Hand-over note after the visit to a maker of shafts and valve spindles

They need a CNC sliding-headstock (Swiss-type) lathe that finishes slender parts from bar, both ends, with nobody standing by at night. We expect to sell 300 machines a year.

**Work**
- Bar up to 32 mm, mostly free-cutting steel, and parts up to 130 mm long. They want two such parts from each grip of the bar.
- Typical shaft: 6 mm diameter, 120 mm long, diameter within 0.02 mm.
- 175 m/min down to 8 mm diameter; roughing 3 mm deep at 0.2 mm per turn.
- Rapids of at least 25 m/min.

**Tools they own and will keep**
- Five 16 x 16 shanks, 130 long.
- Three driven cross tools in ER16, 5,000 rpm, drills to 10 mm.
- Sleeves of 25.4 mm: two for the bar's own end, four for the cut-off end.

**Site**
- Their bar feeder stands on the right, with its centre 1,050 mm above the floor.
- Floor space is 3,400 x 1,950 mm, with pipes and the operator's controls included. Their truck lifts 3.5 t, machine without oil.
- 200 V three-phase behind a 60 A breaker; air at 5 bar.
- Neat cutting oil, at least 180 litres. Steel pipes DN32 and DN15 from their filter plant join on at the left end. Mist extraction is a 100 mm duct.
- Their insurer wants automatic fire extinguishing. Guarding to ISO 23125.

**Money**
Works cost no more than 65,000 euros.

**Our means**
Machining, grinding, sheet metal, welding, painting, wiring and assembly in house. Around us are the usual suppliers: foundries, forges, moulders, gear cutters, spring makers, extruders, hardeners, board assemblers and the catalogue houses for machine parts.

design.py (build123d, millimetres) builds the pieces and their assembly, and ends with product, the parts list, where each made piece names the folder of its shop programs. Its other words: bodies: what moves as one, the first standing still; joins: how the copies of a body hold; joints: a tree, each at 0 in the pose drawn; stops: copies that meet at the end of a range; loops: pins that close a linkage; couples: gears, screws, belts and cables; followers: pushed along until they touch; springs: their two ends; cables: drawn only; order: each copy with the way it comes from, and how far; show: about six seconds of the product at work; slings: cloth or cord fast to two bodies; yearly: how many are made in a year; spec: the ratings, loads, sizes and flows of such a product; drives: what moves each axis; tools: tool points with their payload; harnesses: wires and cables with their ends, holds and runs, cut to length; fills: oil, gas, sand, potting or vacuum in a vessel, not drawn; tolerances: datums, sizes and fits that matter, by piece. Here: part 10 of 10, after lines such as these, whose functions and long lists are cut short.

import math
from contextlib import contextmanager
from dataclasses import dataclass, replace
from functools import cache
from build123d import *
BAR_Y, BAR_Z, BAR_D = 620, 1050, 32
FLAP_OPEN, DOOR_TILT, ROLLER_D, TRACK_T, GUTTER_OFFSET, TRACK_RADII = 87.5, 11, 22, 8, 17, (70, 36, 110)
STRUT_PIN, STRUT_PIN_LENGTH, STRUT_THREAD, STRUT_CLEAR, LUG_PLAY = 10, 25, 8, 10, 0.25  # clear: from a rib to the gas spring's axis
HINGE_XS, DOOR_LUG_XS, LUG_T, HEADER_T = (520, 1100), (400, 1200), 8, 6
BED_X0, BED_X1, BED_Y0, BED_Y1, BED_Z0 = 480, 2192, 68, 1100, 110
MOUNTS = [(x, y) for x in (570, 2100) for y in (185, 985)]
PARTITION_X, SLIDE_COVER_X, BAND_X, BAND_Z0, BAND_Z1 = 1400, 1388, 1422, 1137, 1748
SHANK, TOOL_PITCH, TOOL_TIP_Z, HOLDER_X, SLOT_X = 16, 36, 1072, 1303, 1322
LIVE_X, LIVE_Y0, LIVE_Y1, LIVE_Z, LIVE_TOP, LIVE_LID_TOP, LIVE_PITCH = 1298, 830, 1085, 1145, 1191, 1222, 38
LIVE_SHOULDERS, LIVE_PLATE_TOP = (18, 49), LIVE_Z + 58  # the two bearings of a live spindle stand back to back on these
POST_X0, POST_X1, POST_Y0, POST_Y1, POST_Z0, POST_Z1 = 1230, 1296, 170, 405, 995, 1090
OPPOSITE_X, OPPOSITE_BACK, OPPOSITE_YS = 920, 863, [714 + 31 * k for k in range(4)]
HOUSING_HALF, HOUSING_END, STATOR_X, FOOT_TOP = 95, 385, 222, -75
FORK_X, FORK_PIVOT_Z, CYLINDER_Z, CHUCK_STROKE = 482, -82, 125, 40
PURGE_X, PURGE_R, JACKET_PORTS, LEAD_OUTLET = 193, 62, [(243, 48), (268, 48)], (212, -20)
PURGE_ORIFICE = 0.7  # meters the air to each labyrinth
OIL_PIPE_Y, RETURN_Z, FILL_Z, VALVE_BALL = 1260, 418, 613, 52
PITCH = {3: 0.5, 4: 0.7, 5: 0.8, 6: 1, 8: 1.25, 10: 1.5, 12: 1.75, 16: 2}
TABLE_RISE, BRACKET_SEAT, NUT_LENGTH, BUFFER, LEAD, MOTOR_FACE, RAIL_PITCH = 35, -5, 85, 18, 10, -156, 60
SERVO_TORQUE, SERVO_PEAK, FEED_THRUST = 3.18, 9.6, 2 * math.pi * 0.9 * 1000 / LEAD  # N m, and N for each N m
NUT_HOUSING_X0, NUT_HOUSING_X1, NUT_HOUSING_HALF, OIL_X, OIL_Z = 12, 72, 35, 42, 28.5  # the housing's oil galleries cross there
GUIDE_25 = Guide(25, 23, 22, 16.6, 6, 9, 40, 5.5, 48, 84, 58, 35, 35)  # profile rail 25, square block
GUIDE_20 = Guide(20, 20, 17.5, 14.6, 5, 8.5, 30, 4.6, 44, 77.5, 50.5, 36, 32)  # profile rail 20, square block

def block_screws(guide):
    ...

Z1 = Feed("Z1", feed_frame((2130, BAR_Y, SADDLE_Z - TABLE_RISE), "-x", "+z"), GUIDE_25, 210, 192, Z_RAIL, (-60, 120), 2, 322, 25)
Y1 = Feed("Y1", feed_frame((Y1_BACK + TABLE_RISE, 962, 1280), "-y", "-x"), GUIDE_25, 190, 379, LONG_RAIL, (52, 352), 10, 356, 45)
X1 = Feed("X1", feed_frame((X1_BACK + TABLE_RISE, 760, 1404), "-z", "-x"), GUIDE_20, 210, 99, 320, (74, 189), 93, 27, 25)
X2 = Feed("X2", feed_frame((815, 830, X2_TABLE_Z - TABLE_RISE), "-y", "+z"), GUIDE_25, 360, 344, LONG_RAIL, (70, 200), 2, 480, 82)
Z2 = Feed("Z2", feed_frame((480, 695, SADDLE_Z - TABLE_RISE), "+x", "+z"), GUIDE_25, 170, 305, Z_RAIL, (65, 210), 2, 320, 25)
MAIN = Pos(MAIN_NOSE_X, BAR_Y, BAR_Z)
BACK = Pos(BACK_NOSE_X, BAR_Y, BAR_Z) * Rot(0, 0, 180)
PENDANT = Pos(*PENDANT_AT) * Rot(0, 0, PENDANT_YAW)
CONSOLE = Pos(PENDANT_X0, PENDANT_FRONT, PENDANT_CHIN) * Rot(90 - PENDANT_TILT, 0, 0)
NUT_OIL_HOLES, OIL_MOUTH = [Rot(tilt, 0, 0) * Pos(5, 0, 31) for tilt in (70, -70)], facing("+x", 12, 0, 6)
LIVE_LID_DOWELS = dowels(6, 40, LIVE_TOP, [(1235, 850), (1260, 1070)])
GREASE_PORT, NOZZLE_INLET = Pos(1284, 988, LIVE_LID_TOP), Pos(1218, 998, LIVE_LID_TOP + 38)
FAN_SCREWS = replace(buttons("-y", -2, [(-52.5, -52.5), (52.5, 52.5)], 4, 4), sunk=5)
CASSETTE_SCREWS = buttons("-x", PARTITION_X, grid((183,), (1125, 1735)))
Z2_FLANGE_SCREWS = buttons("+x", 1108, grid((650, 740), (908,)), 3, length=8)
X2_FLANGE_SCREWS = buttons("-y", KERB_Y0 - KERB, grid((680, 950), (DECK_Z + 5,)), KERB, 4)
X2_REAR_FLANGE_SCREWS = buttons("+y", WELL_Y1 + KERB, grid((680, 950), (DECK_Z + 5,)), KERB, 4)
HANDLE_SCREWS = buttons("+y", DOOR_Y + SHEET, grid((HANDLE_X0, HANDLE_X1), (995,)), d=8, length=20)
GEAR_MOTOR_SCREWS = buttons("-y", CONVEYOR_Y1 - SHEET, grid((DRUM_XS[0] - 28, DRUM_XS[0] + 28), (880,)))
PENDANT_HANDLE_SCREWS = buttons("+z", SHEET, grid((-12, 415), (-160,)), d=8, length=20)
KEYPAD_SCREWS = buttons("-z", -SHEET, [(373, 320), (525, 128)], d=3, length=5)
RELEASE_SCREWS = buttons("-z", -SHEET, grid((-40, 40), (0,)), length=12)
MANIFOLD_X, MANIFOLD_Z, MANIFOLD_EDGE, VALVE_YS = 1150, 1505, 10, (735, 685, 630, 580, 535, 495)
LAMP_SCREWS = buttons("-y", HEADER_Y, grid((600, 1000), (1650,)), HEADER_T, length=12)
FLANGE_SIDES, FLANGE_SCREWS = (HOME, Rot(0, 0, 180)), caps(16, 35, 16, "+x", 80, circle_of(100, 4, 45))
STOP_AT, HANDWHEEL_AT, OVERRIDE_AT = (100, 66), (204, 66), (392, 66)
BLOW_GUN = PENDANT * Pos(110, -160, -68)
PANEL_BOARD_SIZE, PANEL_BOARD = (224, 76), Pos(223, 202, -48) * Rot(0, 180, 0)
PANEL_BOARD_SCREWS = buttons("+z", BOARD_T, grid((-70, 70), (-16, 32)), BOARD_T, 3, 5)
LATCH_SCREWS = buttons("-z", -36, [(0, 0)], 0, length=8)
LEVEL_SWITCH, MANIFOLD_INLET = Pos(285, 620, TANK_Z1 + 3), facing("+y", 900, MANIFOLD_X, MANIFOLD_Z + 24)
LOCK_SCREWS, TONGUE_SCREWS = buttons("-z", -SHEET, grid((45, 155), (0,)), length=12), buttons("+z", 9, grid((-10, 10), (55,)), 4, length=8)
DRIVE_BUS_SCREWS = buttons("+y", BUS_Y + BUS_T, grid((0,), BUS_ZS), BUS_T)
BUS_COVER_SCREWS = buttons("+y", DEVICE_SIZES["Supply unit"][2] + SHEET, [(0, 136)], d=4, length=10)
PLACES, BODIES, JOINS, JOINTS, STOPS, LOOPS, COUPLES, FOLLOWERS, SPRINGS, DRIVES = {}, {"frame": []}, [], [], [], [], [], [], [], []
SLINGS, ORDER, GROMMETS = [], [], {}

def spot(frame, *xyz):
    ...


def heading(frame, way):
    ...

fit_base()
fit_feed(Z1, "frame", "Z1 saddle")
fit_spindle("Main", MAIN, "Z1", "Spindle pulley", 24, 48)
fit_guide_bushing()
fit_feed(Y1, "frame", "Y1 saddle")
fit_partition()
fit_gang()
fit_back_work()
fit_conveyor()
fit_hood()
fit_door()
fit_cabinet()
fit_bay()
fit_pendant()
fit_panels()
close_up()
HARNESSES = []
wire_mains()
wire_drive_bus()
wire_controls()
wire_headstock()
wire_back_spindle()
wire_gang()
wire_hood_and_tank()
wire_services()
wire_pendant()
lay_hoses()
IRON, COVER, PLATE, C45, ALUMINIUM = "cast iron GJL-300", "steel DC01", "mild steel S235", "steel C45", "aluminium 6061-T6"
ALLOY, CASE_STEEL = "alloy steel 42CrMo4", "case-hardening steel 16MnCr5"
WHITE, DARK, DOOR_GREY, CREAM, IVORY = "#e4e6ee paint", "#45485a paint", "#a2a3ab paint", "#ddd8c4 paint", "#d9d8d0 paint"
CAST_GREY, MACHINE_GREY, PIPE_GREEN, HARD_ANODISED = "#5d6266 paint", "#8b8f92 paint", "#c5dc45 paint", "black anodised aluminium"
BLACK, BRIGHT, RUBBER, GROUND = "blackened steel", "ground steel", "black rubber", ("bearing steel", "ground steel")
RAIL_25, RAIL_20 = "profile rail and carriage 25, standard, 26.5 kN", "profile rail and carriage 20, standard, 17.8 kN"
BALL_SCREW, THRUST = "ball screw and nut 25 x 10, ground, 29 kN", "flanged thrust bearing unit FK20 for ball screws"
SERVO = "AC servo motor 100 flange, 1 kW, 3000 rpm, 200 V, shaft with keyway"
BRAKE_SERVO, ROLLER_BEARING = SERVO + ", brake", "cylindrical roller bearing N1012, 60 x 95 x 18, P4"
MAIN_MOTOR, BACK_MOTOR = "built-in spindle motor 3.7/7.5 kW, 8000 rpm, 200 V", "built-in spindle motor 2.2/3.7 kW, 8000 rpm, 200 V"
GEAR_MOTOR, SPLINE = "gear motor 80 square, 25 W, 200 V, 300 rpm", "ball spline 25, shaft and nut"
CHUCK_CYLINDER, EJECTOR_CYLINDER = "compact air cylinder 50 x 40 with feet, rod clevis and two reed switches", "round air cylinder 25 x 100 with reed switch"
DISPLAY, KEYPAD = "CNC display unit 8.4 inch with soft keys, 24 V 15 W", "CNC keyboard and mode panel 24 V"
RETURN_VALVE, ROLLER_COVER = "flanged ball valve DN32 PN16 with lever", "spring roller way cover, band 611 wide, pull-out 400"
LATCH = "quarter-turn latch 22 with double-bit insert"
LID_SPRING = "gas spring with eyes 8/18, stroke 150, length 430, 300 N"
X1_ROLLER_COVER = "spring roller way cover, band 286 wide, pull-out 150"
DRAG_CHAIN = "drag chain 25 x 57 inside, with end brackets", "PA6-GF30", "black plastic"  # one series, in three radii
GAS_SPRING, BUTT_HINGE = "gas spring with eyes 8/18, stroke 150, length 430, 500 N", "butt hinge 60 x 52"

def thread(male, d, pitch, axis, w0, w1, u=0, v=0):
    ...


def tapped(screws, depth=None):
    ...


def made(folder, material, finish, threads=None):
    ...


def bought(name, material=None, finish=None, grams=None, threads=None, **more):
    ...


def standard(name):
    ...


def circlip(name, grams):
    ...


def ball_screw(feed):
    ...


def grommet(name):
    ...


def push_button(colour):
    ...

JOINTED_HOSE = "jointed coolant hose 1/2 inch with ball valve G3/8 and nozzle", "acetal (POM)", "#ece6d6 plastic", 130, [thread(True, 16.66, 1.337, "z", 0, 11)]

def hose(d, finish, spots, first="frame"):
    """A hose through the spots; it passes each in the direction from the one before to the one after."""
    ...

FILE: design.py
def oil_tubes(feed):
    """From the meters on the nut housing to the four carriages and the ball nut."""
    middle, reach = BUFFER + feed.back + OIL_X, feed.guide.block_length / 2 + 7
    inlets = sorted((feed.blocks[0] + reach, feed.blocks[1] - reach), key=lambda x: -abs(x - middle))
    tubes = []
    for side, out, hole in zip((-1, 1), ("-y", "+y"), NUT_OIL_HOLES):
        beside = side * (NUT_HOUSING_HALF + 7)
        tubes.append([(feed.nut * Pos(OIL_X, beside, OIL_Z - 4), "-z"), (feed.nut * Pos(22, beside, 14), "-x"), (feed.nut * hole, "-z")])
        for lane, x in zip((NUT_HOUSING_HALF + 7, NUT_HOUSING_HALF + 14), inlets):
            on, along = (1, "+x") if x > middle else (-1, "-x")
            turn = max(middle + on * max(abs(x - middle), 24), feed.back + 12)
            route = [(middle + on * 4, lane, along), (turn - on * 16, lane, along), (turn, lane + 16, out), (x, feed.gauge / 2 - 4.5, out)]
            tubes.append([(feed.frame * Pos(u, side * v, OIL_Z), way) for u, v, way in route])
    return [{"d": 4, "finish": "#d9c48a plastic", "through": [[feed.name, spot(place, 0, 0, 0), heading(place, way)] for place, way in route]} for route in tubes]


def coil(top, bottom, turns, radius=26):
    """Spots on a hanging coil, whose turns close up toward the bottom."""
    count = 6 * turns
    drop = [1 - (1 - k / count) ** 1.7 for k in range(count)]
    middles = [Vector(*top) + (Vector(*bottom) - Vector(*top)) * (0.8 * f + 0.2 * k / count) for k, f in enumerate(drop)]
    return [tuple(middle + Vector(math.cos(k * math.pi / 3), math.sin(k * math.pi / 3)) * radius) for k, middle in enumerate(middles)]


GUN_INLET = spot(BLOW_GUN, 0, -22, -150)

product = {
    "name": "CNC sliding-headstock lathe for 32 mm bar",
    "yearly": 300,
    "pieces": {
        "Drip tray": made("drip_tray", PLATE, "#8d8a80 paint"),
        "Machine mount": bought("levelling pad 120 with jack screw M20 x 1.5, 1500 kg", "cast iron", "zinc steel", 2900, [thread(True, 20, 1.5, "z", 45, 150)]),
        "Bed": made("bed", IRON, CAST_GREY, [thread(False, 20, 1.5, "z", BED_Z0, BED_Z0 + 50, *mount) for mount in MOUNTS]),
        "Left deck": made("left_deck", PLATE, DARK),
        "Well kerb": made("well_kerb", PLATE, DARK),
        "Deck rim": made("deck_rim", PLATE, DARK),
        "Deck sealant": bought("oil-proof polyurethane sealant, bead 4", "rubber PU", "grey rubber", 190),
        "Right deck": made("right_deck", PLATE, DARK),
        "Front outrigger": made("front_outrigger", PLATE, DARK),
        "Rear outrigger": made("rear_outrigger", PLATE, DARK),
        "Left panel": made("left_panel", COVER, DARK),
        "Chip door": made("chip_door", COVER, DARK),
        "Door stiffener": made("door_stiffener", COVER, DARK),
        "Blanking plate": made("blanking_plate", COVER, DARK),
        "Grille panel": made("grille_panel", COVER, DARK),
        "Panel standoff": bought("hexagon standoff M6 x 84, male and female", "steel", "zinc steel", 50, [thread(True, 6, 1, "y", 84, 94), thread(False, 6, 1, "y", 0, 14)]),
        "Fan grille": bought("mesh fan filter 120", "aluminium", "aluminium", 40),
        "Fan": bought("axial fan 120 x 38, 24 V 6 W", "PBT-GF30", "black plastic", 260, tapped(FAN_SCREWS, 38)),
        "Front panel": made("front_panel", COVER, DARK),
        "End panel": made("end_panel", COVER, DARK),
        "Rear panel": made("rear_panel", COVER, DARK),
        "Return gutter": made("return_gutter", COVER, DARK),
        "Oil tank": made("oil_tank", PLATE, DARK),
        "Tank end": made("tank_end", PLATE, DARK),
        "Tank skid": made("tank_skid", PLATE, DARK),
        "Tank lid": made("tank_lid", PLATE, DARK),
        "Tank baffle": made("tank_baffle", PLATE, DARK),
        "Tank screen": bought("framed wire screen 684 x 247, mesh 0.5", "stainless steel 304", "steel", 1600),
        "Drain socket": bought("weld-on half coupling G1/2", PLATE, DARK, 35, [thread(False, 20.96, 1.814, "x", 0, 16)]),
        "Drain plug": bought("sealing screw plug G1/2, DIN 910", "steel", "zinc steel", 65, [thread(True, 20.96, 1.814, "x", -12, 0)]),
        "Drain tail": bought("weld-on hose nipple for hose 12", PLATE, DARK, 40),
        "Chip basket": made("chip_basket", COVER, "zinc steel"),
        "Coolant pump": bought("coolant immersion pump 63 L/min, 220 deep, 400 W, 200 V", "cast iron", "grey paint", 11000),
        "Lubricator": bought("lubrication pump 2 L tank, 200 V 3 W, with level switch", "PC", "#a8661c plastic", 2200),
        "Air unit": bought("air service unit G1/4, dump valve, filter-regulator and gauge, 800 L/min", "aluminium", "grey paint", 650),
        "Return pipe": made("return_pipe", PLATE, PIPE_GREEN, [thread(True, 42.4, 2.309, "x", 30, 50, OIL_PIPE_Y, RETURN_Z)]),
        "Fill pipe": made("fill_pipe", PLATE, "zinc steel", [thread(True, 21.3, 1.814, "x", -35, -20, OIL_PIPE_Y, FILL_Z)]),
        "Return valve": bought(RETURN_VALVE, "cast iron", "dark grey paint", 4800, tapped(FLANGE_SCREWS.at(*FLANGE_SIDES), 16)),
        "Return valve lever": bought(RETURN_VALVE, "steel", "#a8402c paint", 260),
        "Pipe flange": bought("screwed flange PN16 DN32", PLATE, PIPE_GREEN, 1700, [thread(False, 42.4, 2.309, "x", 70, 90)]),
        "Return elbow": made("return_elbow", PLATE, PIPE_GREEN, [thread(True, 42.4, 2.309, "x", -20, 0)]),
        "Fill valve": bought("ball valve G1/2 with lever", "brass", "nickel", 220, [thread(False, 21.3, 1.814, "x", 20, 35), thread(False, 21.3, 1.814, "x", -35, -20)]),
        "Fill elbow": made("fill_elbow", PLATE, PIPE_GREEN, [thread(True, 21.3, 1.814, "x", -15, 0)]),
        "Y1 and X2 rail": bought(RAIL_25, *GROUND, 2440),
        "X1 rail": bought(RAIL_20, *GROUND, 710),
        "Z rail": bought(RAIL_25, *GROUND, 1926),
        "Carriage 25": bought(RAIL_25, *GROUND, 510, tapped(block_screws(GUIDE_25))),
        "Carriage 20": bought(RAIL_20, *GROUND, 300, tapped(block_screws(GUIDE_20))),
        "Z1 ball screw": bought(*ball_screw(Z1)),
        "Y1 ball screw": bought(*ball_screw(Y1)),
        "X1 ball screw": bought(*ball_screw(X1)),
        "X2 ball screw": bought(*ball_screw(X2)),
        "Z2 ball screw": bought(*ball_screw(Z2)),
        "Ball nut": bought(BALL_SCREW, *GROUND, 572, [thread(False, 25, LEAD, "x", 0, NUT_LENGTH)]),
        "Nut housing": made("nut_housing", C45, BLACK),
        "Oil meter": bought("lubricant metering banjo M6, three outlets for tube 4, 0.06 ml a stroke", "brass", "brass", 9, [thread(True, 6, 1, "z", -6, 0)]),
        "Oil inlet": bought("swivel elbow M6 for lubricant tube 4", "brass", "nickel", 6, [thread(True, 6, 1, "z", -6, 0)]),
        "Motor bracket": made("motor_bracket", IRON, CAST_GREY),
        "End support": made("end_support", C45, BLACK),
        "Thrust support": bought(THRUST, "steel C45", BLACK, 641),
        "Thrust inner ring": bought(THRUST, *GROUND, 123),
        "Lock nut M20": bought("precision lock nut M20 x 1", "steel C45", BLACK, 60, [thread(False, 20, 1, "x", 0, 13)]),
        "Coupling": bought("clamping disc coupling 44 x 50 with clamp screws, bores 17 and 19", "aluminium", "aluminium", 155),
        "End buffer": bought("polyurethane stop ring 40 x 30.5 x 18", "rubber PU", RUBBER, 14),
        "Servo case": bought(SERVO, "aluminium and steel", "black paint", 3390),
        "Brake servo case": bought(BRAKE_SERVO, "aluminium and steel", "black paint", 4360),
        "Servo shaft": bought(SERVO, "steel C45", "steel", 210),
        "Brake servo shaft": bought(BRAKE_SERVO, "steel C45", "steel", 210),
        "Bearing 6002 inner": bought("BEARING 6002"),
        "Bearing 6002 outer": bought("BEARING 6002"),
        "Bearing 6004 inner": bought("BEARING 6004"),
        "Bearing 6004 outer": bought("BEARING 6004"),
        "Bearing 6008 inner": bought("BEARING 6008"),
        "Bearing 6008 outer": bought("BEARING 6008"),
        "Bearing 6913 inner": bought("sealed deep groove ball bearing 6913, 65 x 90 x 13, non-contact seals", *GROUND, 90),
        "Bearing 6913 outer": bought("sealed deep groove ball bearing 6913, 65 x 90 x 13, non-contact seals", *GROUND, 120),
        "Bearing N1012 inner": bought(ROLLER_BEARING, *GROUND, 190),
        "Bearing N1012 outer": bought(ROLLER_BEARING, *GROUND, 250),
        "Bearing 7002 inner": bought("angular contact bearing 7002, P5", *GROUND, 12),
        "Bearing 7002 outer": bought("angular contact bearing 7002, P5", *GROUND, 18),
        "Bearing 7012 inner": bought("angular contact bearing 7012, P4", *GROUND, 190),
        "Bearing 7012 outer": bought("angular contact bearing 7012, P4", *GROUND, 220),
        "Bearing 7014 inner": bought("angular contact bearing 7014, P4", *GROUND, 280),
        "Bearing 7014 outer": bought("angular contact bearing 7014, P4", *GROUND, 320),
        "Upright": made("upright", IRON, CAST_GREY),
        "Z1 base": made("z1_base", IRON, CAST_GREY),
        "Z1 saddle": made("z1_saddle", IRON, CAST_GREY),
        "Y1 saddle": made("y1_saddle", IRON, CAST_GREY),
        "X1 slide": made("x1_slide", IRON, CAST_GREY),
        "X2 saddle": made("x2_saddle", IRON, CAST_GREY),
        "Z2 saddle": made("z2_saddle", IRON, CAST_GREY),
        "Way cover plate": made("way_cover_plate", PLATE, "steel"),
        "Z2 tail cover": made("z2_tail_cover", COVER, CREAM),
        "Z2 way cover": bought("bellows way cover with steel lamellae 229 wide, 22 folds of 9, 33 to 365 long", "rubber coated fabric", "steel", 1000,
                               tapped(Z2_FLANGE_SCREWS, 3), flexible=True),
        "X2 way cover": bought("bellows way cover with steel lamellae 501 wide, 32 folds of 8, 48 to 540 long", "rubber coated fabric", "#6f6a55 steel", 1600,
                               tapped(X2_FLANGE_SCREWS, 4), flexible=True),
        "X2 rear cover": bought("bellows way cover with steel lamellae 442 wide, 22 folds of 26, 360 to 850 long", "rubber coated fabric", "steel", 2200,
                                tapped(X2_REAR_FLANGE_SCREWS, 4), flexible=True),
        "Spindle housing": made("spindle_housing", IRON, MACHINE_GREY, [thread(False, 13.16, 1.337, "z", HOUSING_HALF - 17, HOUSING_HALF, *port) for port in JACKET_PORTS]),
        "Spindle shaft": made("spindle_shaft", ALLOY, BRIGHT, [thread(True, 72, 1.5, "x", 8, 28), thread(True, 70, 2, "x", 157, 175), thread(True, 60, 2, "x", 422, 438),
            thread(True, 56, 1.5, "x", 575, 595)]),
        "Front cap": made("front_cap", C45, BRIGHT),
        "Rear cap": made("rear_cap", C45, BLACK),
        "Bearing cover": made("bearing_cover", C45, BLACK),
        "Fork bracket": made("fork_bracket", C45, BLACK),
        "Inner spacer": made("inner_spacer", C45, BRIGHT),
        "Outer spacer": made("outer_spacer", C45, BRIGHT),
        "Lock nut M70": bought("precision lock nut M70 x 2", "steel C45", BLACK, 380, [thread(False, 70, 2, "x", 0, 18)]),
        "Lock nut M60": bought("precision lock nut M60 x 2", "steel C45", BLACK, 250, [thread(False, 60, 2, "x", 0, 16)]),
        "Main stator": bought(MAIN_MOTOR, "steel and copper", "copper", 13000),
        "Main rotor": bought(MAIN_MOTOR, "steel", "steel", 4300),
        "Back stator": bought(BACK_MOTOR, "steel and copper", "copper", 9500),
        "Back rotor": bought(BACK_MOTOR, "steel", "steel", 3100),
        "Jacket seal": bought("ORING 156x2.5"),
        "Terminal box": bought("motor terminal box 76 x 90 with 6-way strip and gland M20", "aluminium", "grey paint", 200),
        "Jacket fitting": bought("oil-proof push-in fitting G1/4 for tube 8, 17 across flats", "brass", "nickel", 22, [thread(True, 13.16, 1.337, "z", -8, 0)]),
        "Purge fitting": bought(f"push-in pneumatic fitting M5, 4 mm tube, straight, 10 bar, with fixed orifice {PURGE_ORIFICE}", "brass", "nickel", 5, [thread(True, 5, 0.8, "z", -4, 0)]),
        "Encoder wheel": bought("magnetic spindle encoder wheel 76 x 60", "steel", "steel", 180),
        "Encoder pickup": bought("magnetic spindle encoder head 5 V", "aluminium", "black plastic", 60),
        "Cap nut": made("cap_nut", ALLOY, BRIGHT, [thread(False, 72, 1.5, "x", 11, 31)]),
        "Flinger ring": made("flinger_ring", C45, BLACK),
        "Collet": made("collet", ALLOY, BRIGHT),
        "Chuck sleeve": made("chuck_sleeve", ALLOY, BRIGHT),
        "Sleeve spring": made("sleeve_spring", "spring steel", "steel"),
        "Push tube": made("push_tube", C45, BRIGHT),
        "Chuck cone": made("chuck_cone", CASE_STEEL, BRIGHT),
        "Shifter ring": made("shifter_ring", C45, BLACK),
        "Chuck finger": made("chuck_finger", "tool steel O1", BRIGHT),
        "Finger holder": made("finger_holder", C45, BLACK),
        "Adjusting nut": made("adjusting_nut", C45, BLACK, [thread(False, 56, 1.5, "x", 575, 595)]),
        "Chuck fork": made("chuck_fork", C45, BLACK),
        "Chuck cylinder": bought(CHUCK_CYLINDER, "aluminium", "aluminium", 750),
        "Chuck rod": bought(CHUCK_CYLINDER, "steel C45", "chrome", 380),
        "Ejector bracket": made("ejector_bracket", PLATE, MACHINE_GREY),
        "Ejector cylinder": bought(EJECTOR_CYLINDER, "aluminium", "aluminium", 260, [thread(True, 22, 1.5, "x", 0, 22)]),
        "Ejector piston": bought(EJECTOR_CYLINDER, "steel C45", "chrome", 130, [thread(True, 10, 1.25, "x", 34, 50)]),
        "Ejector rod": made("ejector_rod", C45, BRIGHT, [thread(False, 10, 1.25, "x", 12, 32), thread(False, 8, 1.25, "x", 470, 490)]),
        "Ejector head": made("ejector_head", C45, BLACK, [thread(True, 8, 1.25, "x", 474, 487)]),
        "Ejector bush": made("ejector_bush", "phosphor bronze", "bronze"),
        "Bushing carrier": made("bushing_carrier", IRON, CAST_GREY),
        "Bushing housing": made("bushing_housing", C45, BRIGHT),
        "Bushing cover": made("bushing_cover", C45, BLACK),
        "Bushing sleeve": made("bushing_sleeve", ALLOY, BRIGHT, [thread(True, 60, 2, "x", 115, 129)]),
        "Bushing spacer": made("bushing_spacer", C45, BRIGHT),
        "Bushing outer spacer": made("bushing_outer_spacer", C45, BRIGHT),
        "Guide bushing": made("guide_bushing", ALLOY, BRIGHT, [thread(True, 40, 1, "x", 62, 82)]),
        "Carbide pad": made("carbide_pad", "tungsten carbide", "ground steel"),
        "Draw nut": made("draw_nut", C45, BLACK, [thread(False, 40, 1, "x", 64, 85)]),
        "Spindle pulley": made("spindle_pulley", ALUMINIUM, HARD_ANODISED),
        "Bushing pulley": made("bushing_pulley", ALUMINIUM, HARD_ANODISED),
        "Jack pulley": bought("timing pulley HTD 5M, 56 teeth, flanged, bore 20 with keyway", "aluminium", "aluminium", 310),
        "Sliding pulley": bought("timing pulley HTD 5M, 56 teeth, flanged, bore 40 with keyway", "aluminium", "aluminium", 300),
        "Timing belt": bought("timing belt HTD 665-5M-15", "rubber CR", RUBBER, 40),
        "Belt idler": bought("eccentric belt tensioner, roller 50 x 30 on ball bearings", "aluminium and steel", "aluminium", 190),
        "Jackshaft": bought(SPLINE, *GROUND, 1900),
        "Spline nut": bought(SPLINE, *GROUND, 330),
        "Jack bracket": made("jack_bracket", C45, BLACK),
        "Jack stand": made("jack_stand", IRON, CAST_GREY),
        "Bar stock": bought("bright steel bar 32", "free-cutting steel 11SMnPb30", "steel", prop=True),
        "Turning holder": made("turning_holder", ALLOY, BLACK),
        "Tool wedge": made("tool_wedge", ALLOY, BLACK),
        "Turning tool": bought("turning tool 16 x 16 x 130 with carbide insert", "alloy steel 42CrMo4", BLACK, 240),
        "Parting tool": bought("parting tool 16 x 16 x 130 with carbide insert 3 wide", "alloy steel 42CrMo4", BLACK, 230),
        "Breakage detector": bought("sealed touch switch with spring stylus, 24 V, IP67", "stainless steel 304", "steel", 90),
        "Live tool case": made("live_tool_case", C45, BLACK),
        "Live tool lid": made("live_tool_lid", C45, BLACK),
        "Live bearing plate": made("live_bearing_plate", C45, BLACK),
        "Grease nipple": bought("conical lubricating nipple M6", "steel", "zinc steel", 3, [thread(True, 6, 1, "z", -5.5, 0)]),
        "Live spindle": made("live_spindle", CASE_STEEL, BRIGHT, [thread(True, 22, 1.5, "z", -38, -25), thread(True, 15, 1, "z", 58, 64.5)]),
        "Lock nut M15": bought("precision lock nut M15 x 1", "steel C45", BLACK, 11, [thread(False, 15, 1, "x", 0, 5)]),
        "Live seal": bought("rotary shaft seal 20 x 32 x 7, type A, fkm", "rubber", RUBBER, 8),
        "ER16 nut": bought("ER16 clamping nut M22 x 1.5 with shrink-fit collet 6", "steel", BLACK, 65, [thread(False, 22, 1.5, "z", -2, 8)]),
        "Drill": bought("carbide drill 6 x 50", "tungsten carbide", "steel", 18),
        "Live gear": made("live_gear", CASE_STEEL, BRIGHT),
        "Motor gear": made("motor_gear", CASE_STEEL, BRIGHT),
        "Back post stand": made("back_post_stand", IRON, CAST_GREY),
        "Back post": made("back_post", C45, BLACK),
        "Opposite post": made("opposite_post", IRON, BLACK),
        "Drill sleeve": made("drill_sleeve", ALLOY, BRIGHT, [thread(True, 22, 1.5, "z", -45, -32)]),
        "Spray bar": made("spray_bar", ALUMINIUM, "aluminium", [thread(False, 16.66, 1.337, "y", POST_Y0, POST_Y0 + 13, 1243, 1105)]),
        "Spray pipe": made("spray_pipe", "copper", "copper"),
        "Hose elbow": bought("hose fitting elbow G3/8", "brass", "nickel", 90, [thread(True, 16.66, 1.337, "y", 0, 11)]),
        "Partition": made("partition", COVER, CREAM),
        "Chip apron": made("chip_apron", COVER, CREAM),
        "Front slide cover": made("front_slide_cover", COVER, CREAM),
        "Rear slide cover": made("rear_slide_cover", COVER, CREAM),
        "Cover cassette": bought(ROLLER_COVER, "aluminium and steel", "aluminium", 1750, tapped(CASSETTE_SCREWS)),
        "Cover band": bought(ROLLER_COVER, "rubber coated fabric", "steel", 440),
        "X1 cassette": bought(X1_ROLLER_COVER, "aluminium and steel", "aluminium", 450),
        "X1 band": bought(X1_ROLLER_COVER, "rubber coated fabric", "steel", 40),
        "Gang hood": made("gang_hood", COVER, CREAM),
        "Post cover": made("post_cover", COVER, CREAM),
        "Parts chute": made("parts_chute", COVER, WHITE),
        "Chute back": made("chute_back", COVER, WHITE),
        "Chute top": made("chute_top", COVER, WHITE),
        "Chute ramp": made("chute_ramp", "stainless steel 304", "steel"),
        "Back spindle cover": made("back_spindle_cover", COVER, CREAM),
        "Back cover side": made("back_cover_side", COVER, CREAM),
        "Back spindle shield": made("back_spindle_shield", COVER, CREAM),
        "Oil manifold": made("oil_manifold", ALUMINIUM, "black paint", [thread(False, 16.66, 1.337, "z", MANIFOLD_Z, MANIFOLD_Z + 13, MANIFOLD_X,
            y) for y in VALVE_YS] + [thread(False, 20.96, 1.814, "y", 885, 900, MANIFOLD_X, MANIFOLD_Z + 24)]),
        "Rear hose": bought(*JOINTED_HOSE),
        "Outer live tool hose": bought(*JOINTED_HOSE),
        "Inner live tool hose": bought(*JOINTED_HOSE),
        "Turning tool hose": bought(*JOINTED_HOSE),
        "Back post hose": bought(*JOINTED_HOSE),
        "Cut-off hose": bought(*JOINTED_HOSE),
        "Machine lamp": bought("LED machine lamp 24 V 12 W, IP67", "aluminium", "white plastic", 900, tapped(LAMP_SCREWS)),
        "Front cover": made("front_cover", COVER, WHITE),
        "Left wall": made("left_wall", COVER, WHITE),
        "Right wall": made("right_wall", COVER, WHITE),
        "Left cheek": made("left_cheek", COVER, WHITE),
        "Right cheek": made("right_cheek", COVER, WHITE),
        "Door gutter": made("door_gutter", COVER, CREAM),
        "Door track": made("door_track", PLATE, WHITE),
        "Side gutter": made("side_gutter", COVER, WHITE),
        "Drip shelf": made("drip_shelf", COVER, WHITE),
        "Header": made("header", COVER, WHITE),
        "Hinge lug": made("hinge_lug", PLATE, WHITE),
        "Roof": made("roof", COVER, WHITE),
        "Rear wall": made("rear_wall", COVER, WHITE),
        "Access panel": made("access_panel", COVER, WHITE),
        "Panel gutter": made("panel_gutter", COVER, "#77736a paint"),
        "Conveyor hatch": made("conveyor_hatch", COVER, WHITE),
        "Name plate": made("name_plate", ALUMINIUM, "#2f3f9e paint"),
        "Mist duct": bought("flanged duct spigot 160 with cone to 100 and pipe", "steel DC01", "#d8d8e0 paint", 1500),
        "Duct clamp 160": bought("duct clamp ring 160", "steel", "zinc steel", 190),
        "Duct clamp 100": bought("duct clamp ring 100", "steel", "zinc steel", 120),
        "Door": made("door", COVER, DOOR_GREY),
        "Door stile": made("door_stile", PLATE, DOOR_GREY),
        "Door roller": bought("door track roller 22, stud M6", *GROUND, 25, [thread(True, 6, 1, "x", -5, 0)]),
        "Window": made("window", "PC", "clear"),
        "Window seal": bought("double-sided self-adhesive nitrile foam seal 10 x 3, pressed to 2", "foam", RUBBER, 10),
        "Window seat": made("window_seat", PLATE, DOOR_GREY),
        "Window clamp": made("window_clamp", PLATE, DOOR_GREY),
        "Door handle": bought("bow handle 520, tapped M8", "aluminium", "#2a3fb5 paint", 520, tapped(HANDLE_SCREWS)),
        "Flap": made("flap", COVER, DOOR_GREY),
        "Flap rib": made("flap_rib", PLATE, DOOR_GREY),
        "Flap arm": made("flap_arm", PLATE, DOOR_GREY),
        "Door lug": made("door_lug", PLATE, DOOR_GREY),
        "Pivot screw": bought("shoulder screw 8 x 8.5, M6", "steel", BLACK, 11, [thread(True, 6, 1, "x", -LUG_T, 0)]),
        "Strut screw": bought("shoulder screw 10 x 25, M8", "steel", BLACK, 29, [thread(True, STRUT_THREAD, PITCH[STRUT_THREAD], "x", -LUG_T, 0)]),
        "Gas spring tube": bought(GAS_SPRING, "mild steel S235", "black paint", 190),
        "Gas spring rod": bought(GAS_SPRING, "steel C45", "chrome", 90),
        "Hinge leaf": bought(BUTT_HINGE, "steel", "dark grey paint", 60),
        "Hinge wing": bought(BUTT_HINGE, "steel", "dark grey paint", 50),
        "Bay sill": made("bay_sill", COVER, WHITE),
        "Bay end wall": made("bay_end_wall", COVER, WHITE),
        "Bay hatch": made("bay_hatch", PLATE, WHITE),
        "Bar guide": made("bar_guide", PLATE, WHITE),
        "Bay roof": made("bay_roof", COVER, WHITE),
        "Bay lid": made("bay_lid", COVER, WHITE),
        "Lid pull": bought("snap-in recessed grip 104 x 32", "ABS", "black plastic", 20),
        "Strut lug": made("strut_lug", PLATE, WHITE),
        "Lid rib": made("lid_rib", PLATE, WHITE),
        "Lid tab": made("lid_tab", PLATE, WHITE),
        "Lid spring tube": bought(LID_SPRING, "mild steel S235", "black paint", 190),
        "Lid spring rod": bought(LID_SPRING, "steel C45", "chrome", 90),
        "Cabinet shell": made("cabinet_shell", COVER, WHITE),
        "Cabinet floor": made("cabinet_floor", COVER, WHITE),
        "Cabinet top": made("cabinet_top", COVER, WHITE),
        "Cabinet door": made("cabinet_door", COVER, WHITE),
        "Earth stud": bought("earthing weld stud M6 x 12 with flange", PLATE, "copper", 6, [thread(True, 6, 1, "z", 3, 15)]),
        "Earth nut": bought("ISO4032 M6"),
        "Mounting plate": made("mounting_plate", "galvanised steel DX51D", "zinc steel"),
        "Cable trunk": made("cable_trunk", COVER, DARK),
        "Branch tray": made("branch_tray", PLATE, DARK),
        "Tie rail": made("tie_rail", COVER, WHITE),
        "Gang shelf": made("gang_shelf", PLATE, WHITE),
        "Y1 arm": made("y1_arm", PLATE, MACHINE_GREY),
        "Z1 arm": made("z1_arm", PLATE, MACHINE_GREY),
        "Back shelf": made("back_shelf", PLATE, MACHINE_GREY),
        "Z2 arm": made("z2_arm", PLATE, MACHINE_GREY),
        "Live bracket": made("live_bracket", COVER, MACHINE_GREY),
        "Bus bar": made("bus_bar", "copper", "copper"),
        "Bus cover": made("bus_cover", "PC", "clear"),
        "IO board": made("io_board", "FR4", "green plastic"),
        "Panel board": made("panel_board", "FR4", "green plastic"),
        "Supply unit": bought("regenerative supply unit 11 kW, 200 V", "PC", "dark grey plastic", 5000, tapped(DRIVE_BUS_SCREWS) + tapped(BUS_COVER_SCREWS)),
        "Spindle drive": bought("spindle drive 7.5 kW, 200 V, safe torque off", "PC", "dark grey plastic", 4000, tapped(DRIVE_BUS_SCREWS) + tapped(BUS_COVER_SCREWS)),
        "Servo drive": bought("servo drive for three axes of 1 kW, 200 V, 6 A, brake output, safe torque off", "PC", "dark grey plastic", 3800,
                              tapped(DRIVE_BUS_SCREWS) + tapped(BUS_COVER_SCREWS)),
        "Controller": bought("CNC control unit 24 V 60 W", "PC", "grey plastic", 1600),
        "Main breaker": bought("moulded case breaker 3 pole 60 A with rotary drive", "PC", "black plastic", 1100),
        "Contactor": bought("contactor 3 pole 65 A with mirror contact, coil 24 V", "PC", "grey plastic", 850),
        "Line reactor": bought("three-phase line reactor 40 A", "steel", "dark grey paint", 3200),
        "Earth bar": bought("earth terminal bar, 6 ways of 16 mm2", "brass", "brass", 240),
        "DIN rail": bought("DIN rail TH 35 x 7.5", "steel", "zinc steel", 200),
        "Circuit breaker": bought("circuit breaker 2-pole C6 400 V", "PA6", "white plastic", 240),
        "Motor protector": bought("motor protection breaker 3-pole 1.6 to 2.5 A", "PA6", "grey plastic", 300),
        "Small contactor": bought("rail contactor 45 x 77 x 90 for 4 kW, with 24 V coil", "PA6", "grey plastic", 350),
        "Control supply": bought("rail power supply 200 V to 24 V 10 A 240 W, four outputs fused at 4 A", "PC", "aluminium", 900),
        "Safety relay": bought("safety relay 24 V, two dual-channel inputs, delayed outputs", "PA6", "#e8b810 plastic", 300),
        "Terminal row": bought("rail terminal block 18 x 2.5 mm2 24 A", "PA6", "grey plastic", 160),
        "Cross wireway": bought("slotted wiring duct 40 x 80 with retaining lips", "PVC", "grey plastic", 260),
        "Side wireway": bought("slotted wiring duct 60 x 80 with retaining lips", "PVC", "grey plastic", 440),
        "Board standoff": bought("STANDOFF M3x10"),
        "Roof fan": bought("snap-in roof exhaust fan 200, IP54, 280 m3/h, 24 V 18 W", "ABS", "grey plastic", 1200),
        "Inlet filter": bought("snap-in inlet filter 255, IP54", "ABS", "grey plastic", 420),
        "Mains gland": bought("click-in cable gland 32 with strain relief, cable 14 to 21 mm, IP68", "PA6", "black plastic", 35),
        "Feeder socket": bought("bar feeder signal socket M12, 8 poles, with bulkhead thread M16, 30 V 2 A", "brass", "nickel", 21, [thread(True, 16, 1.5, "z", -15, 0)]),
        "Cabinet seal": bought("self-adhesive foam seal 8 x 6, pressed to 4", "foam", RUBBER, 30),
        "Latch housing": bought(LATCH, "zinc", "chrome", 50, [thread(True, 22, 1.5, "z", -16, 0)]),
        "Latch spindle": bought(LATCH, "zinc", "chrome", 20, tapped(LATCH_SCREWS)),
        "Latch cam": bought("cam 34 for quarter-turn latch", "steel", "zinc steel", 22),
        "Isolator handle": bought("door-coupling rotary handle 64, padlockable", "PA6", "#c0281e plastic", 120, [thread(True, 22, 1.5, "z", -16, 0)]),
        "Clip 4": bought("P-clip 4 for M5", "steel", "zinc steel", 3),
        "Clip 16": bought("P-clip 16 for M5", "steel", "zinc steel", 8),
        "Valve terminal": bought("valve terminal, four 5/2 solenoid valves 24 V 1 W with pressure switch and silencers", "aluminium", "aluminium", 900),
        "Oil cooler": bought("spindle oil cooler with pump 6 L/min, 10 L tank and fan, 100 W/K, 200 V 150 W", "steel", "grey paint", 22000),
        "Hose tail": bought("hose fitting G1/2, swivel, for hose 16", "steel", "zinc steel", 110, [thread(True, 20.96, 1.814, "z", -13, 0)]),
        "Level switch": bought("float level switch 150 in a rubber bung, 24 V", "rubber NBR", RUBBER, 60),
        "Fire unit": bought("flame detector with extinguisher release output, 24 V", "ABS", "#c0281e plastic", 250, [thread(True, 16, 1.5, "z", 0, 10)]),
        "Door lock": bought("guard lock 40 x 42 x 190 with M12 socket, 1300 N, 24 V", "PA6", "#c0281e plastic", 450, tapped(LOCK_SCREWS)),
        "Lock tongue": bought("cranked radius tongue for guard lock", "stainless steel 304", "steel", 35),
        "Door catch": bought("magnetic door stop 25 on a pillar M6, 60 N", "steel", "zinc steel", 95, [thread(True, 6, 1, "z", -12, 0)]),
        "Chain R75": bought(*DRAG_CHAIN, 520),
        "Chain R100": bought(*DRAG_CHAIN, 680),
        "Chain R125": bought(*DRAG_CHAIN, 680),
        "Chain foot": bought(*DRAG_CHAIN, 60),
        "Terminal lid": bought("motor terminal box 76 x 90 with 6-way strip and gland M20", "aluminium", "grey paint", 60),
        "Nozzle block": bought("coolant nozzle block with three bendable pipes 4, inlet for tube 8, stud M8", "steel", "zinc steel", 190,
                               [thread(True, 8, 1.25, "z", LIVE_LID_TOP - 10, LIVE_LID_TOP, *tuple(NOZZLE_INLET.position)[:2])]),
        "Grommet 6 wall 6": grommet("Grommet 6 wall 6"),
        "Grommet 12/22/12 wall 6": grommet("Grommet 12/22/12 wall 6"),
        "Grommet 16 wall 2": grommet("Grommet 16 wall 2"),
        "Grommet 16/12/16 wall 2": grommet("Grommet 16/12/16 wall 2"),
        "Grommet 22 wall 2": grommet("Grommet 22 wall 2"),
        "Grommet 22 wall 6": grommet("Grommet 22 wall 6"),
        "Grommet 22 wall 4": grommet("Grommet 22 wall 4"),
        "Pendant post": made("pendant_post", PLATE, WHITE, [thread(True, 60, 2, "z", 4, 20)]),
        "Pendant hub": made("pendant_hub", C45, WHITE),
        "Friction washer": bought("disc spring 78 x 60.5 x 0.7, free height 4.5", "spring steel", "steel", 11, flexible=True),
        "Pendant box": made("pendant_box", COVER, WHITE),
        "Pendant end": made("pendant_end", COVER, WHITE),
        "Pendant channel": made("pendant_channel", PLATE, WHITE),
        "Pendant back": made("pendant_back", COVER, WHITE),
        "Pendant handle": bought("tubular bow handle 427, tapped M8", "aluminium", "black plastic", 300, tapped(PENDANT_HANDLE_SCREWS)),
        "Display": bought(DISPLAY, "ABS", "#3c4046 plastic", 1300, tapped(PANEL_BOARD_SCREWS.at(PANEL_BOARD))),
        "Display glass": bought(DISPLAY, "glass", "#9fb4c0 plastic", 115),
        "Key mat": bought(KEYPAD, "silicone rubber", "#dcdce6 plastic", 80),
        "Keypad": bought(KEYPAD, "ABS", "#565a66 plastic", 150, tapped(KEYPAD_SCREWS)),
        "Emergency stop": bought("emergency stop 22, mushroom 40, 2 NC", "PA6", "#c0281e plastic", 70, [thread(True, 22, 1.5, "z", -16, 0)]),
        "Stop collar": bought("emergency stop collar 60", "PA6", "#e8c820 plastic", 5),
        "Handwheel": bought("manual pulse generator 68, 100 steps, 5 V", "aluminium", "#3c4046 plastic", 200, [thread(True, 22, 1.5, "z", -16, 0)]),
        "Override switch": bought("rotary override switch 22, 12 steps", "PA6", "#3c4046 plastic", 60, [thread(True, 22, 1.5, "z", -16, 0)]),
        "White button": bought(*push_button("white")),
        "Black button": bought(*push_button("black")),
        "Green button": bought(*push_button("green")),
        "Red button": bought(*push_button("red")),
        "Panel nut M22": bought("panel nut M22 x 1.5", "steel", "zinc steel", 13, [thread(False, 22, 1.5, "x", 0, 6)]),
        "Panel nut M16": bought("panel nut M16 x 1.5", "steel", "zinc steel", 9, [thread(False, 16, 1.5, "x", 0, 5)]),
        "Blow gun": bought("air blow gun with hook, G1/4", "aluminium", "#5a4a42 paint", 180),
        "Conveyor frame": made("conveyor_frame", COVER, IVORY),
        "Conveyor bed": made("conveyor_bed", COVER, IVORY),
        "Conveyor cover": made("conveyor_cover", COVER, IVORY),
        "Conveyor foot": made("conveyor_foot", COVER, IVORY),
        "Conveyor drum": made("conveyor_drum", ALUMINIUM, "aluminium"),
        "Drum cap": made("drum_cap", C45, "steel"),
        "Conveyor belt": bought("elastic PU conveyor belt 70 x 3030", "rubber PU", "#3a8fd0 rubber", 400),
        "Conveyor motor": bought(GEAR_MOTOR, "aluminium", "#cdbba5 paint", 2300, tapped(GEAR_MOTOR_SCREWS)),
        "Conveyor motor shaft": bought(GEAR_MOTOR, "steel C45", "steel", 40),
        "Outlet slide": made("outlet_slide", COVER, IVORY),
        "Outlet liner": made("outlet_liner", "stainless steel 304", "steel"),
        "Drip pan": made("drip_pan", COVER, IVORY),
        "Gas cylinder": bought("CO2 extinguisher cylinder 140, 6 kg", "steel", "#c0181e paint", 17000, [thread(False, 25, 1.814, "z", 845, 870), thread(True, 80, 2.309, "z", 850, 870)]),
        "Gas valve": bought("extinguisher valve with solenoid release 24 V", "brass", "brass", 900, [thread(True, 25, 1.814, "z", 848, 870), thread(False, 16.66, 1.337, "x", -52, -38, 0, 912)]),
        "Valve guard": bought("cylinder valve guard W80", "PA6", "#1f2c38 plastic", 450, [thread(False, 80, 2.309, "z", 850, 870)]),
        "Cylinder strap": bought("wall bracket with toggle strap clamp for cylinder 140", "stainless steel 304", "steel", 320),
        "Gas nozzle": bought("bulkhead elbow 10 with CO2 nozzle, M16 x 1.5", "steel", "zinc steel", 120, [thread(True, 16, 1.5, "x", 0, 16)]),
        "Gas pipe": made("gas_pipe", PLATE, "zinc steel"),
        "Gas tee": bought("compression tee 10 with cap and hose tail", "steel", "zinc steel", 190),
        "Release box": bought("manual release station 125 x 125, 24 V", "ABS", "#e8b810 plastic", 300, tapped(RELEASE_SCREWS)),
        "Dowel 4x12": bought("ISO2338 4x12"),
        "Dowel 6x10": bought("ISO2338 6x10"),
        "Dowel 6x40": bought("ISO2338 6x40"),
        "Dowel 8x20": bought("ISO2338 8x20"),
        "Dowel 10x24": bought("ISO2338 10x24"),
        "Dowel 10x40": bought("ISO2338 10x40"),
        "Key 4x16": bought("parallel key DIN6885 A 4 x 4 x 16, steel C45", C45, "steel", 2),
        "Key 6x14": bought("parallel key DIN6885 A 6 x 6 x 14, steel C45", C45, "steel", 4),
        "Shaft circlip 15": circlip("shaft circlip DIN 471 15 x 1, groove 14.3 x 1.1", 1),
        "Shaft circlip 65": circlip("shaft circlip DIN 471 65 x 2.5, groove 62 x 2.65", 18),
        "Bore circlip 68": circlip("bore circlip DIN 472 68 x 2.5, groove 71 x 2.65", 22),
        "Bore circlip 90": circlip("bore circlip DIN 472 90 x 3, groove 93.5 x 3.15", 33),
        "Set screw M6x8": bought("ISO4026 M6x8"),
        "Set screw M8x16": bought("ISO4026 M8x16"),
        "Button screw M3x5": standard("ISO7380 M3x5"),
        "Button screw M4x10": standard("ISO7380 M4x10"),
        "Button screw M5x8": standard("ISO7380 M5x8"),
        "Button screw M5x10": standard("ISO7380 M5x10"),
        "Button screw M5x12": standard("ISO7380 M5x12"),
        "Button screw M6x12": standard("ISO7380 M6x12"),
        "Button screw M8x20": standard("ISO7380 M8x20"),
        "Cap screw M4x50": standard("ISO4762 M4x50"),
        "Cap screw M5x20": standard("ISO4762 M5x20"),
        "Cap screw M5x30": standard("ISO4762 M5x30"),
        "Cap screw M6x20": standard("ISO4762 M6x20"),
        "Cap screw M6x25": standard("ISO4762 M6x25"),
        "Cap screw M6x150": standard("ISO4762 M6x150"),
        "Cap screw M8x20": standard("ISO4762 M8x20"),
        "Cap screw M8x35": standard("ISO4762 M8x35"),
        "Cap screw M10x35": standard("ISO4762 M10x35"),
        "Cap screw M12x60": standard("ISO4762 M12x60"),
        "Cap screw M16x35": standard("ISO4762 M16x35"),
        "Cap screw M16x70": standard("ISO4762 M16x70"),
    },
    "bodies": BODIES,
    "joins": JOINS,
    "joints": JOINTS,
    "stops": STOPS,
    "loops": LOOPS,
    "couples": COUPLES,
    "followers": FOLLOWERS,
    "springs": SPRINGS,
    "slings": SLINGS,
    "drives": DRIVES,
    # 3 m of 32 bar weigh 19 kg, a finished part 1 kg
    "tools": [{"on": "Collet-1", "at": spot(MAIN, 0, 0, 0), "payload_kg": 19}, {"on": "Collet-2", "at": spot(BACK, 0, 0, 0), "payload_kg": 1},
              {"on": "Turning holder-1", "at": [SLOT_X, BAR_Y, TOOL_TIP_Z], "payload_kg": 5}],
    "fills": [{"in": "Oil tank-1", "of": "mineral oil", "litres": 200}],
    # Supplies, and what each feeds; the harness stands in brackets.
    # 200 V three-phase, 36 A, from the works: 60 A breaker, contactor, line reactor, supply unit, 300 V bus bars (Mains inlet, Feeds).
    #   Spindle drive-1: main stator, thermistor, pickup and chuck switches, 18 A (Headstock). Spindle drive-2: those of the back spindle, 11 A, and the ejector's switch (Back spindle).
    #   Servo drive-1: motors and encoders of Z1 (Headstock), X2 and Z2 (Back spindle), 6 A each.
    #   Servo drive-2: those of Y1, X1 and the live tools, the X1 brake, and the breakage detector at its probe input (Gang).
    #   Motor protector and Small contactor-1: coolant pump, 2.2 A (Hood and tank).
    #   Circuit breaker-2: oil cooler and lubricator (Services); through Small contactor-2 the conveyor (Hood and tank).
    # 24 V, 10 A, from the control supply behind Circuit breaker-1: controller with the bar feeder's socket, drives, safety relay, IO board (Controls);
    #   display, keypad and panel board (Pendant).
    #   IO board, fused at 3.5 A: small contactors, roof fan and the coils of both guard locks (Controls); lamp, fire unit and oil level switch (Hood and tank);
    #   valves of chucks, ejector and purge, air and lubricant switches, the fans that air the bed (Services). The fire unit opens the gas valve (Extinguisher).
    #   Safety relay: stop button (Pendant), the locks of door (Hood and tank) and bay lid (Services); it takes torque off the drives and drops the contactor.
    # Air at 5 bar: air unit, valve terminal, chuck and ejector cylinders, spindle noses and guide bushing (Air feed, Headstock hoses, Slide hoses).
    # Way oil: lubricator, nut housings, carriages and ball nuts. Cooling oil: oil cooler and stator jackets (the same).
    # Cutting oil at 2 bar: tank, coolant pump, roof manifold, spray bar and nozzle block (Manifold hose, Spray bar hose, Slide hoses).
    "cables": [
        # An empty conduit to the back post, whose driven tools are an option, and the blow gun's coiled hose; their fittings are left out
        hose(16, RUBBER, [(POST_X1, 195, POST_Z1 - 15), (1335, 190, 1110), (1340, 188, 1190), (1340, 172, 1238), (1340, 140, 1262), (1340, 105, 1250), (1345, 92, 1200),
                          (1365, 90, 1140), (PARTITION_X, 90, 1120)]),
        hose(8, RUBBER, [GUN_INLET, *coil((GUN_INLET[0], GUN_INLET[1], GUN_INLET[2] - 30), (2005, -15, 70), 15), *coil((2085, 20, 200), (2070, 12, 60), 6)[::-1],
                         (2150, 35, 420), (2225, 50, 660), (2225, 82, 715)], "pendant"),
        *[line for feed in (Z1, Y1, X1, X2, Z2) for line in oil_tubes(feed)],
    ],

    "harnesses": [harness.entry() for harness in HARNESSES],
    "order": ORDER,
    # Both spindles turn anticlockwise as seen from the tools, onto the rake faces
    "show": [
        {"move": {"Y1": 72, "main spindle": -360, "Z1": 2, "bay lid": 110}, "seconds": 0.8},
        {"move": {"X1": 5.8, "Z1": 70, "main spindle": -1080}, "seconds": 1, "steady": True},
        {"move": {"X1": -20, "Y1": 0, "X2": OPPOSITE_YS[1] - BAR_Y}, "seconds": 0.5},
        {"move": {"Z2": 252, "main spindle": -1440}, "seconds": 0.6},
        {"move": {"Z2": 0}, "seconds": 0.4},
        {"move": {"Y1": 278, "X2": 287, "back spindle": -360, "back chuck": 0}, "seconds": 0.7},
        {"move": {"X1": 5.8, "live drive": 720, "Z2": 145, "back spindle": -1080, "back chuck": 0}, "seconds": 0.9},
        {"move": {"X1": 0, "Z2": 0}, "seconds": 0.5},
        {"move": {"Y1": 0, "X2": 480, "Z1": 165}, "seconds": 0.8},
        {"move": {"back chuck": CHUCK_STROKE, "ejector": 100, "conveyor": 720}, "seconds": 0.5},
        {"move": {"ejector": 0, "X2": 0, "conveyor": 1440}, "seconds": 0.7},
        {"move": {"Z2": 155, "main spindle": -1800, "back spindle": -360, "back chuck": CHUCK_STROKE}, "seconds": 0.7},
        {"move": {"flap": FLAP_OPEN, "bay lid": 0}, "seconds": 1.2},
    ],
    # Two dowels line up the live tools' bearings and motor; in each piece both holes are reamed in one set-up, and gauged
    "tolerances": {piece: {"features": [{"at": spot(place, 0, 0, z - LIVE_TOP), "position": 0.03} for place in LIVE_LID_DOWELS.places]}
                   for piece, z in (("Live tool case", LIVE_TOP - 5), ("Live bearing plate", LIVE_TOP + 5), ("Live tool lid", LIVE_PLATE_TOP + 5))},
    "spec": {
        "grams": 2850000, "volts": 200, "watts": 13200,
        "mates": [["Live spindle-1", "ER16 chuck"], ["Drill sleeve-1", "ER16 chuck"], ["Z1 base-1", "rail bed 25"], ["Y1 saddle-1", "rail bed 20"],
                  ["Z2 saddle-1", "square block 25 table"], ["Nut housing-1", "nut housing 25"], ["Motor bracket-1", "FK 20 mount"],
                  ["Spindle shaft-1", "shaft seat 7014"], ["Spindle housing-1", "housing seat 7014"], ["Spray bar-1", "G3/8 port"], ["Ejector bracket-1", "mini bracket 25"],
                  ["Bushing housing-1", "housing seat 7012"], ["Oil manifold-1", "G1/2 port"], ["Pendant box-1", "22 hole", spot(PENDANT * CONSOLE, *STOP_AT, 0), heading(PENDANT * CONSOLE, "+z")]],
        # Feed for one grip against a drill's thrust; the cut-off stroke; the ejector's push
        "work": [{"drive": "Z1", "by": "motor", "out": "Z1", "travel": 320, "newtons": 1500, "rated": round(SERVO_TORQUE * FEED_THRUST)},
                 {"drive": "X1", "by": "motor", "out": "X1", "travel": X1.back + X1.forward, "newtons": 600, "rated": round(SERVO_TORQUE * FEED_THRUST)},
                 {"drive": "ejector", "by": "fluid", "out": "ejector", "travel": 100, "newtons": 100, "rated": 245}],
        # Cooling oil round the main stator; cutting oil into a spray pipe, into a jointed hose, and through the return valve
        "flows": [{"of": "oil", "bar": 2, "in": spot(MAIN, *JACKET_PORTS[0], HOUSING_HALF + 10), "out": spot(MAIN, *JACKET_PORTS[1], HOUSING_HALF + 10), "bore": 4},
                  {"of": "oil", "bar": 2, "in": spot(PLACES["Hose elbow"][0], 42, -30, 0), "out": spot(PLACES["Spray pipe"][0], -5, 0, 0), "bore": 4},
                  {"of": "oil", "bar": 2, "in": spot(MANIFOLD_INLET, 0, 0, 38), "out": [MANIFOLD_X, VALVE_YS[-1], MANIFOLD_Z - 30], "bore": 6},
                  {"of": "oil", "bar": 2, "in": [-130, OIL_PIPE_Y, RETURN_Z], "out": [100, OIL_PIPE_Y, RETURN_Z], "open": {"return valve": 0}, "shut": {"return valve": 90}, "bore": 30}],
        "loads": [{"on": "Turning holder-1", "newtons": 1200, "way": [0, 1, 0], "at": [SLOT_X, BAR_Y, 1125]}, {"on": "Back post-1", "newtons": 1500, "way": [1, 0, 0]},
                  *[{"in": cylinder, "bar": 5} for cylinder in ("Chuck cylinder-1", "Chuck cylinder-2", "Ejector cylinder-1")]],
    },
}
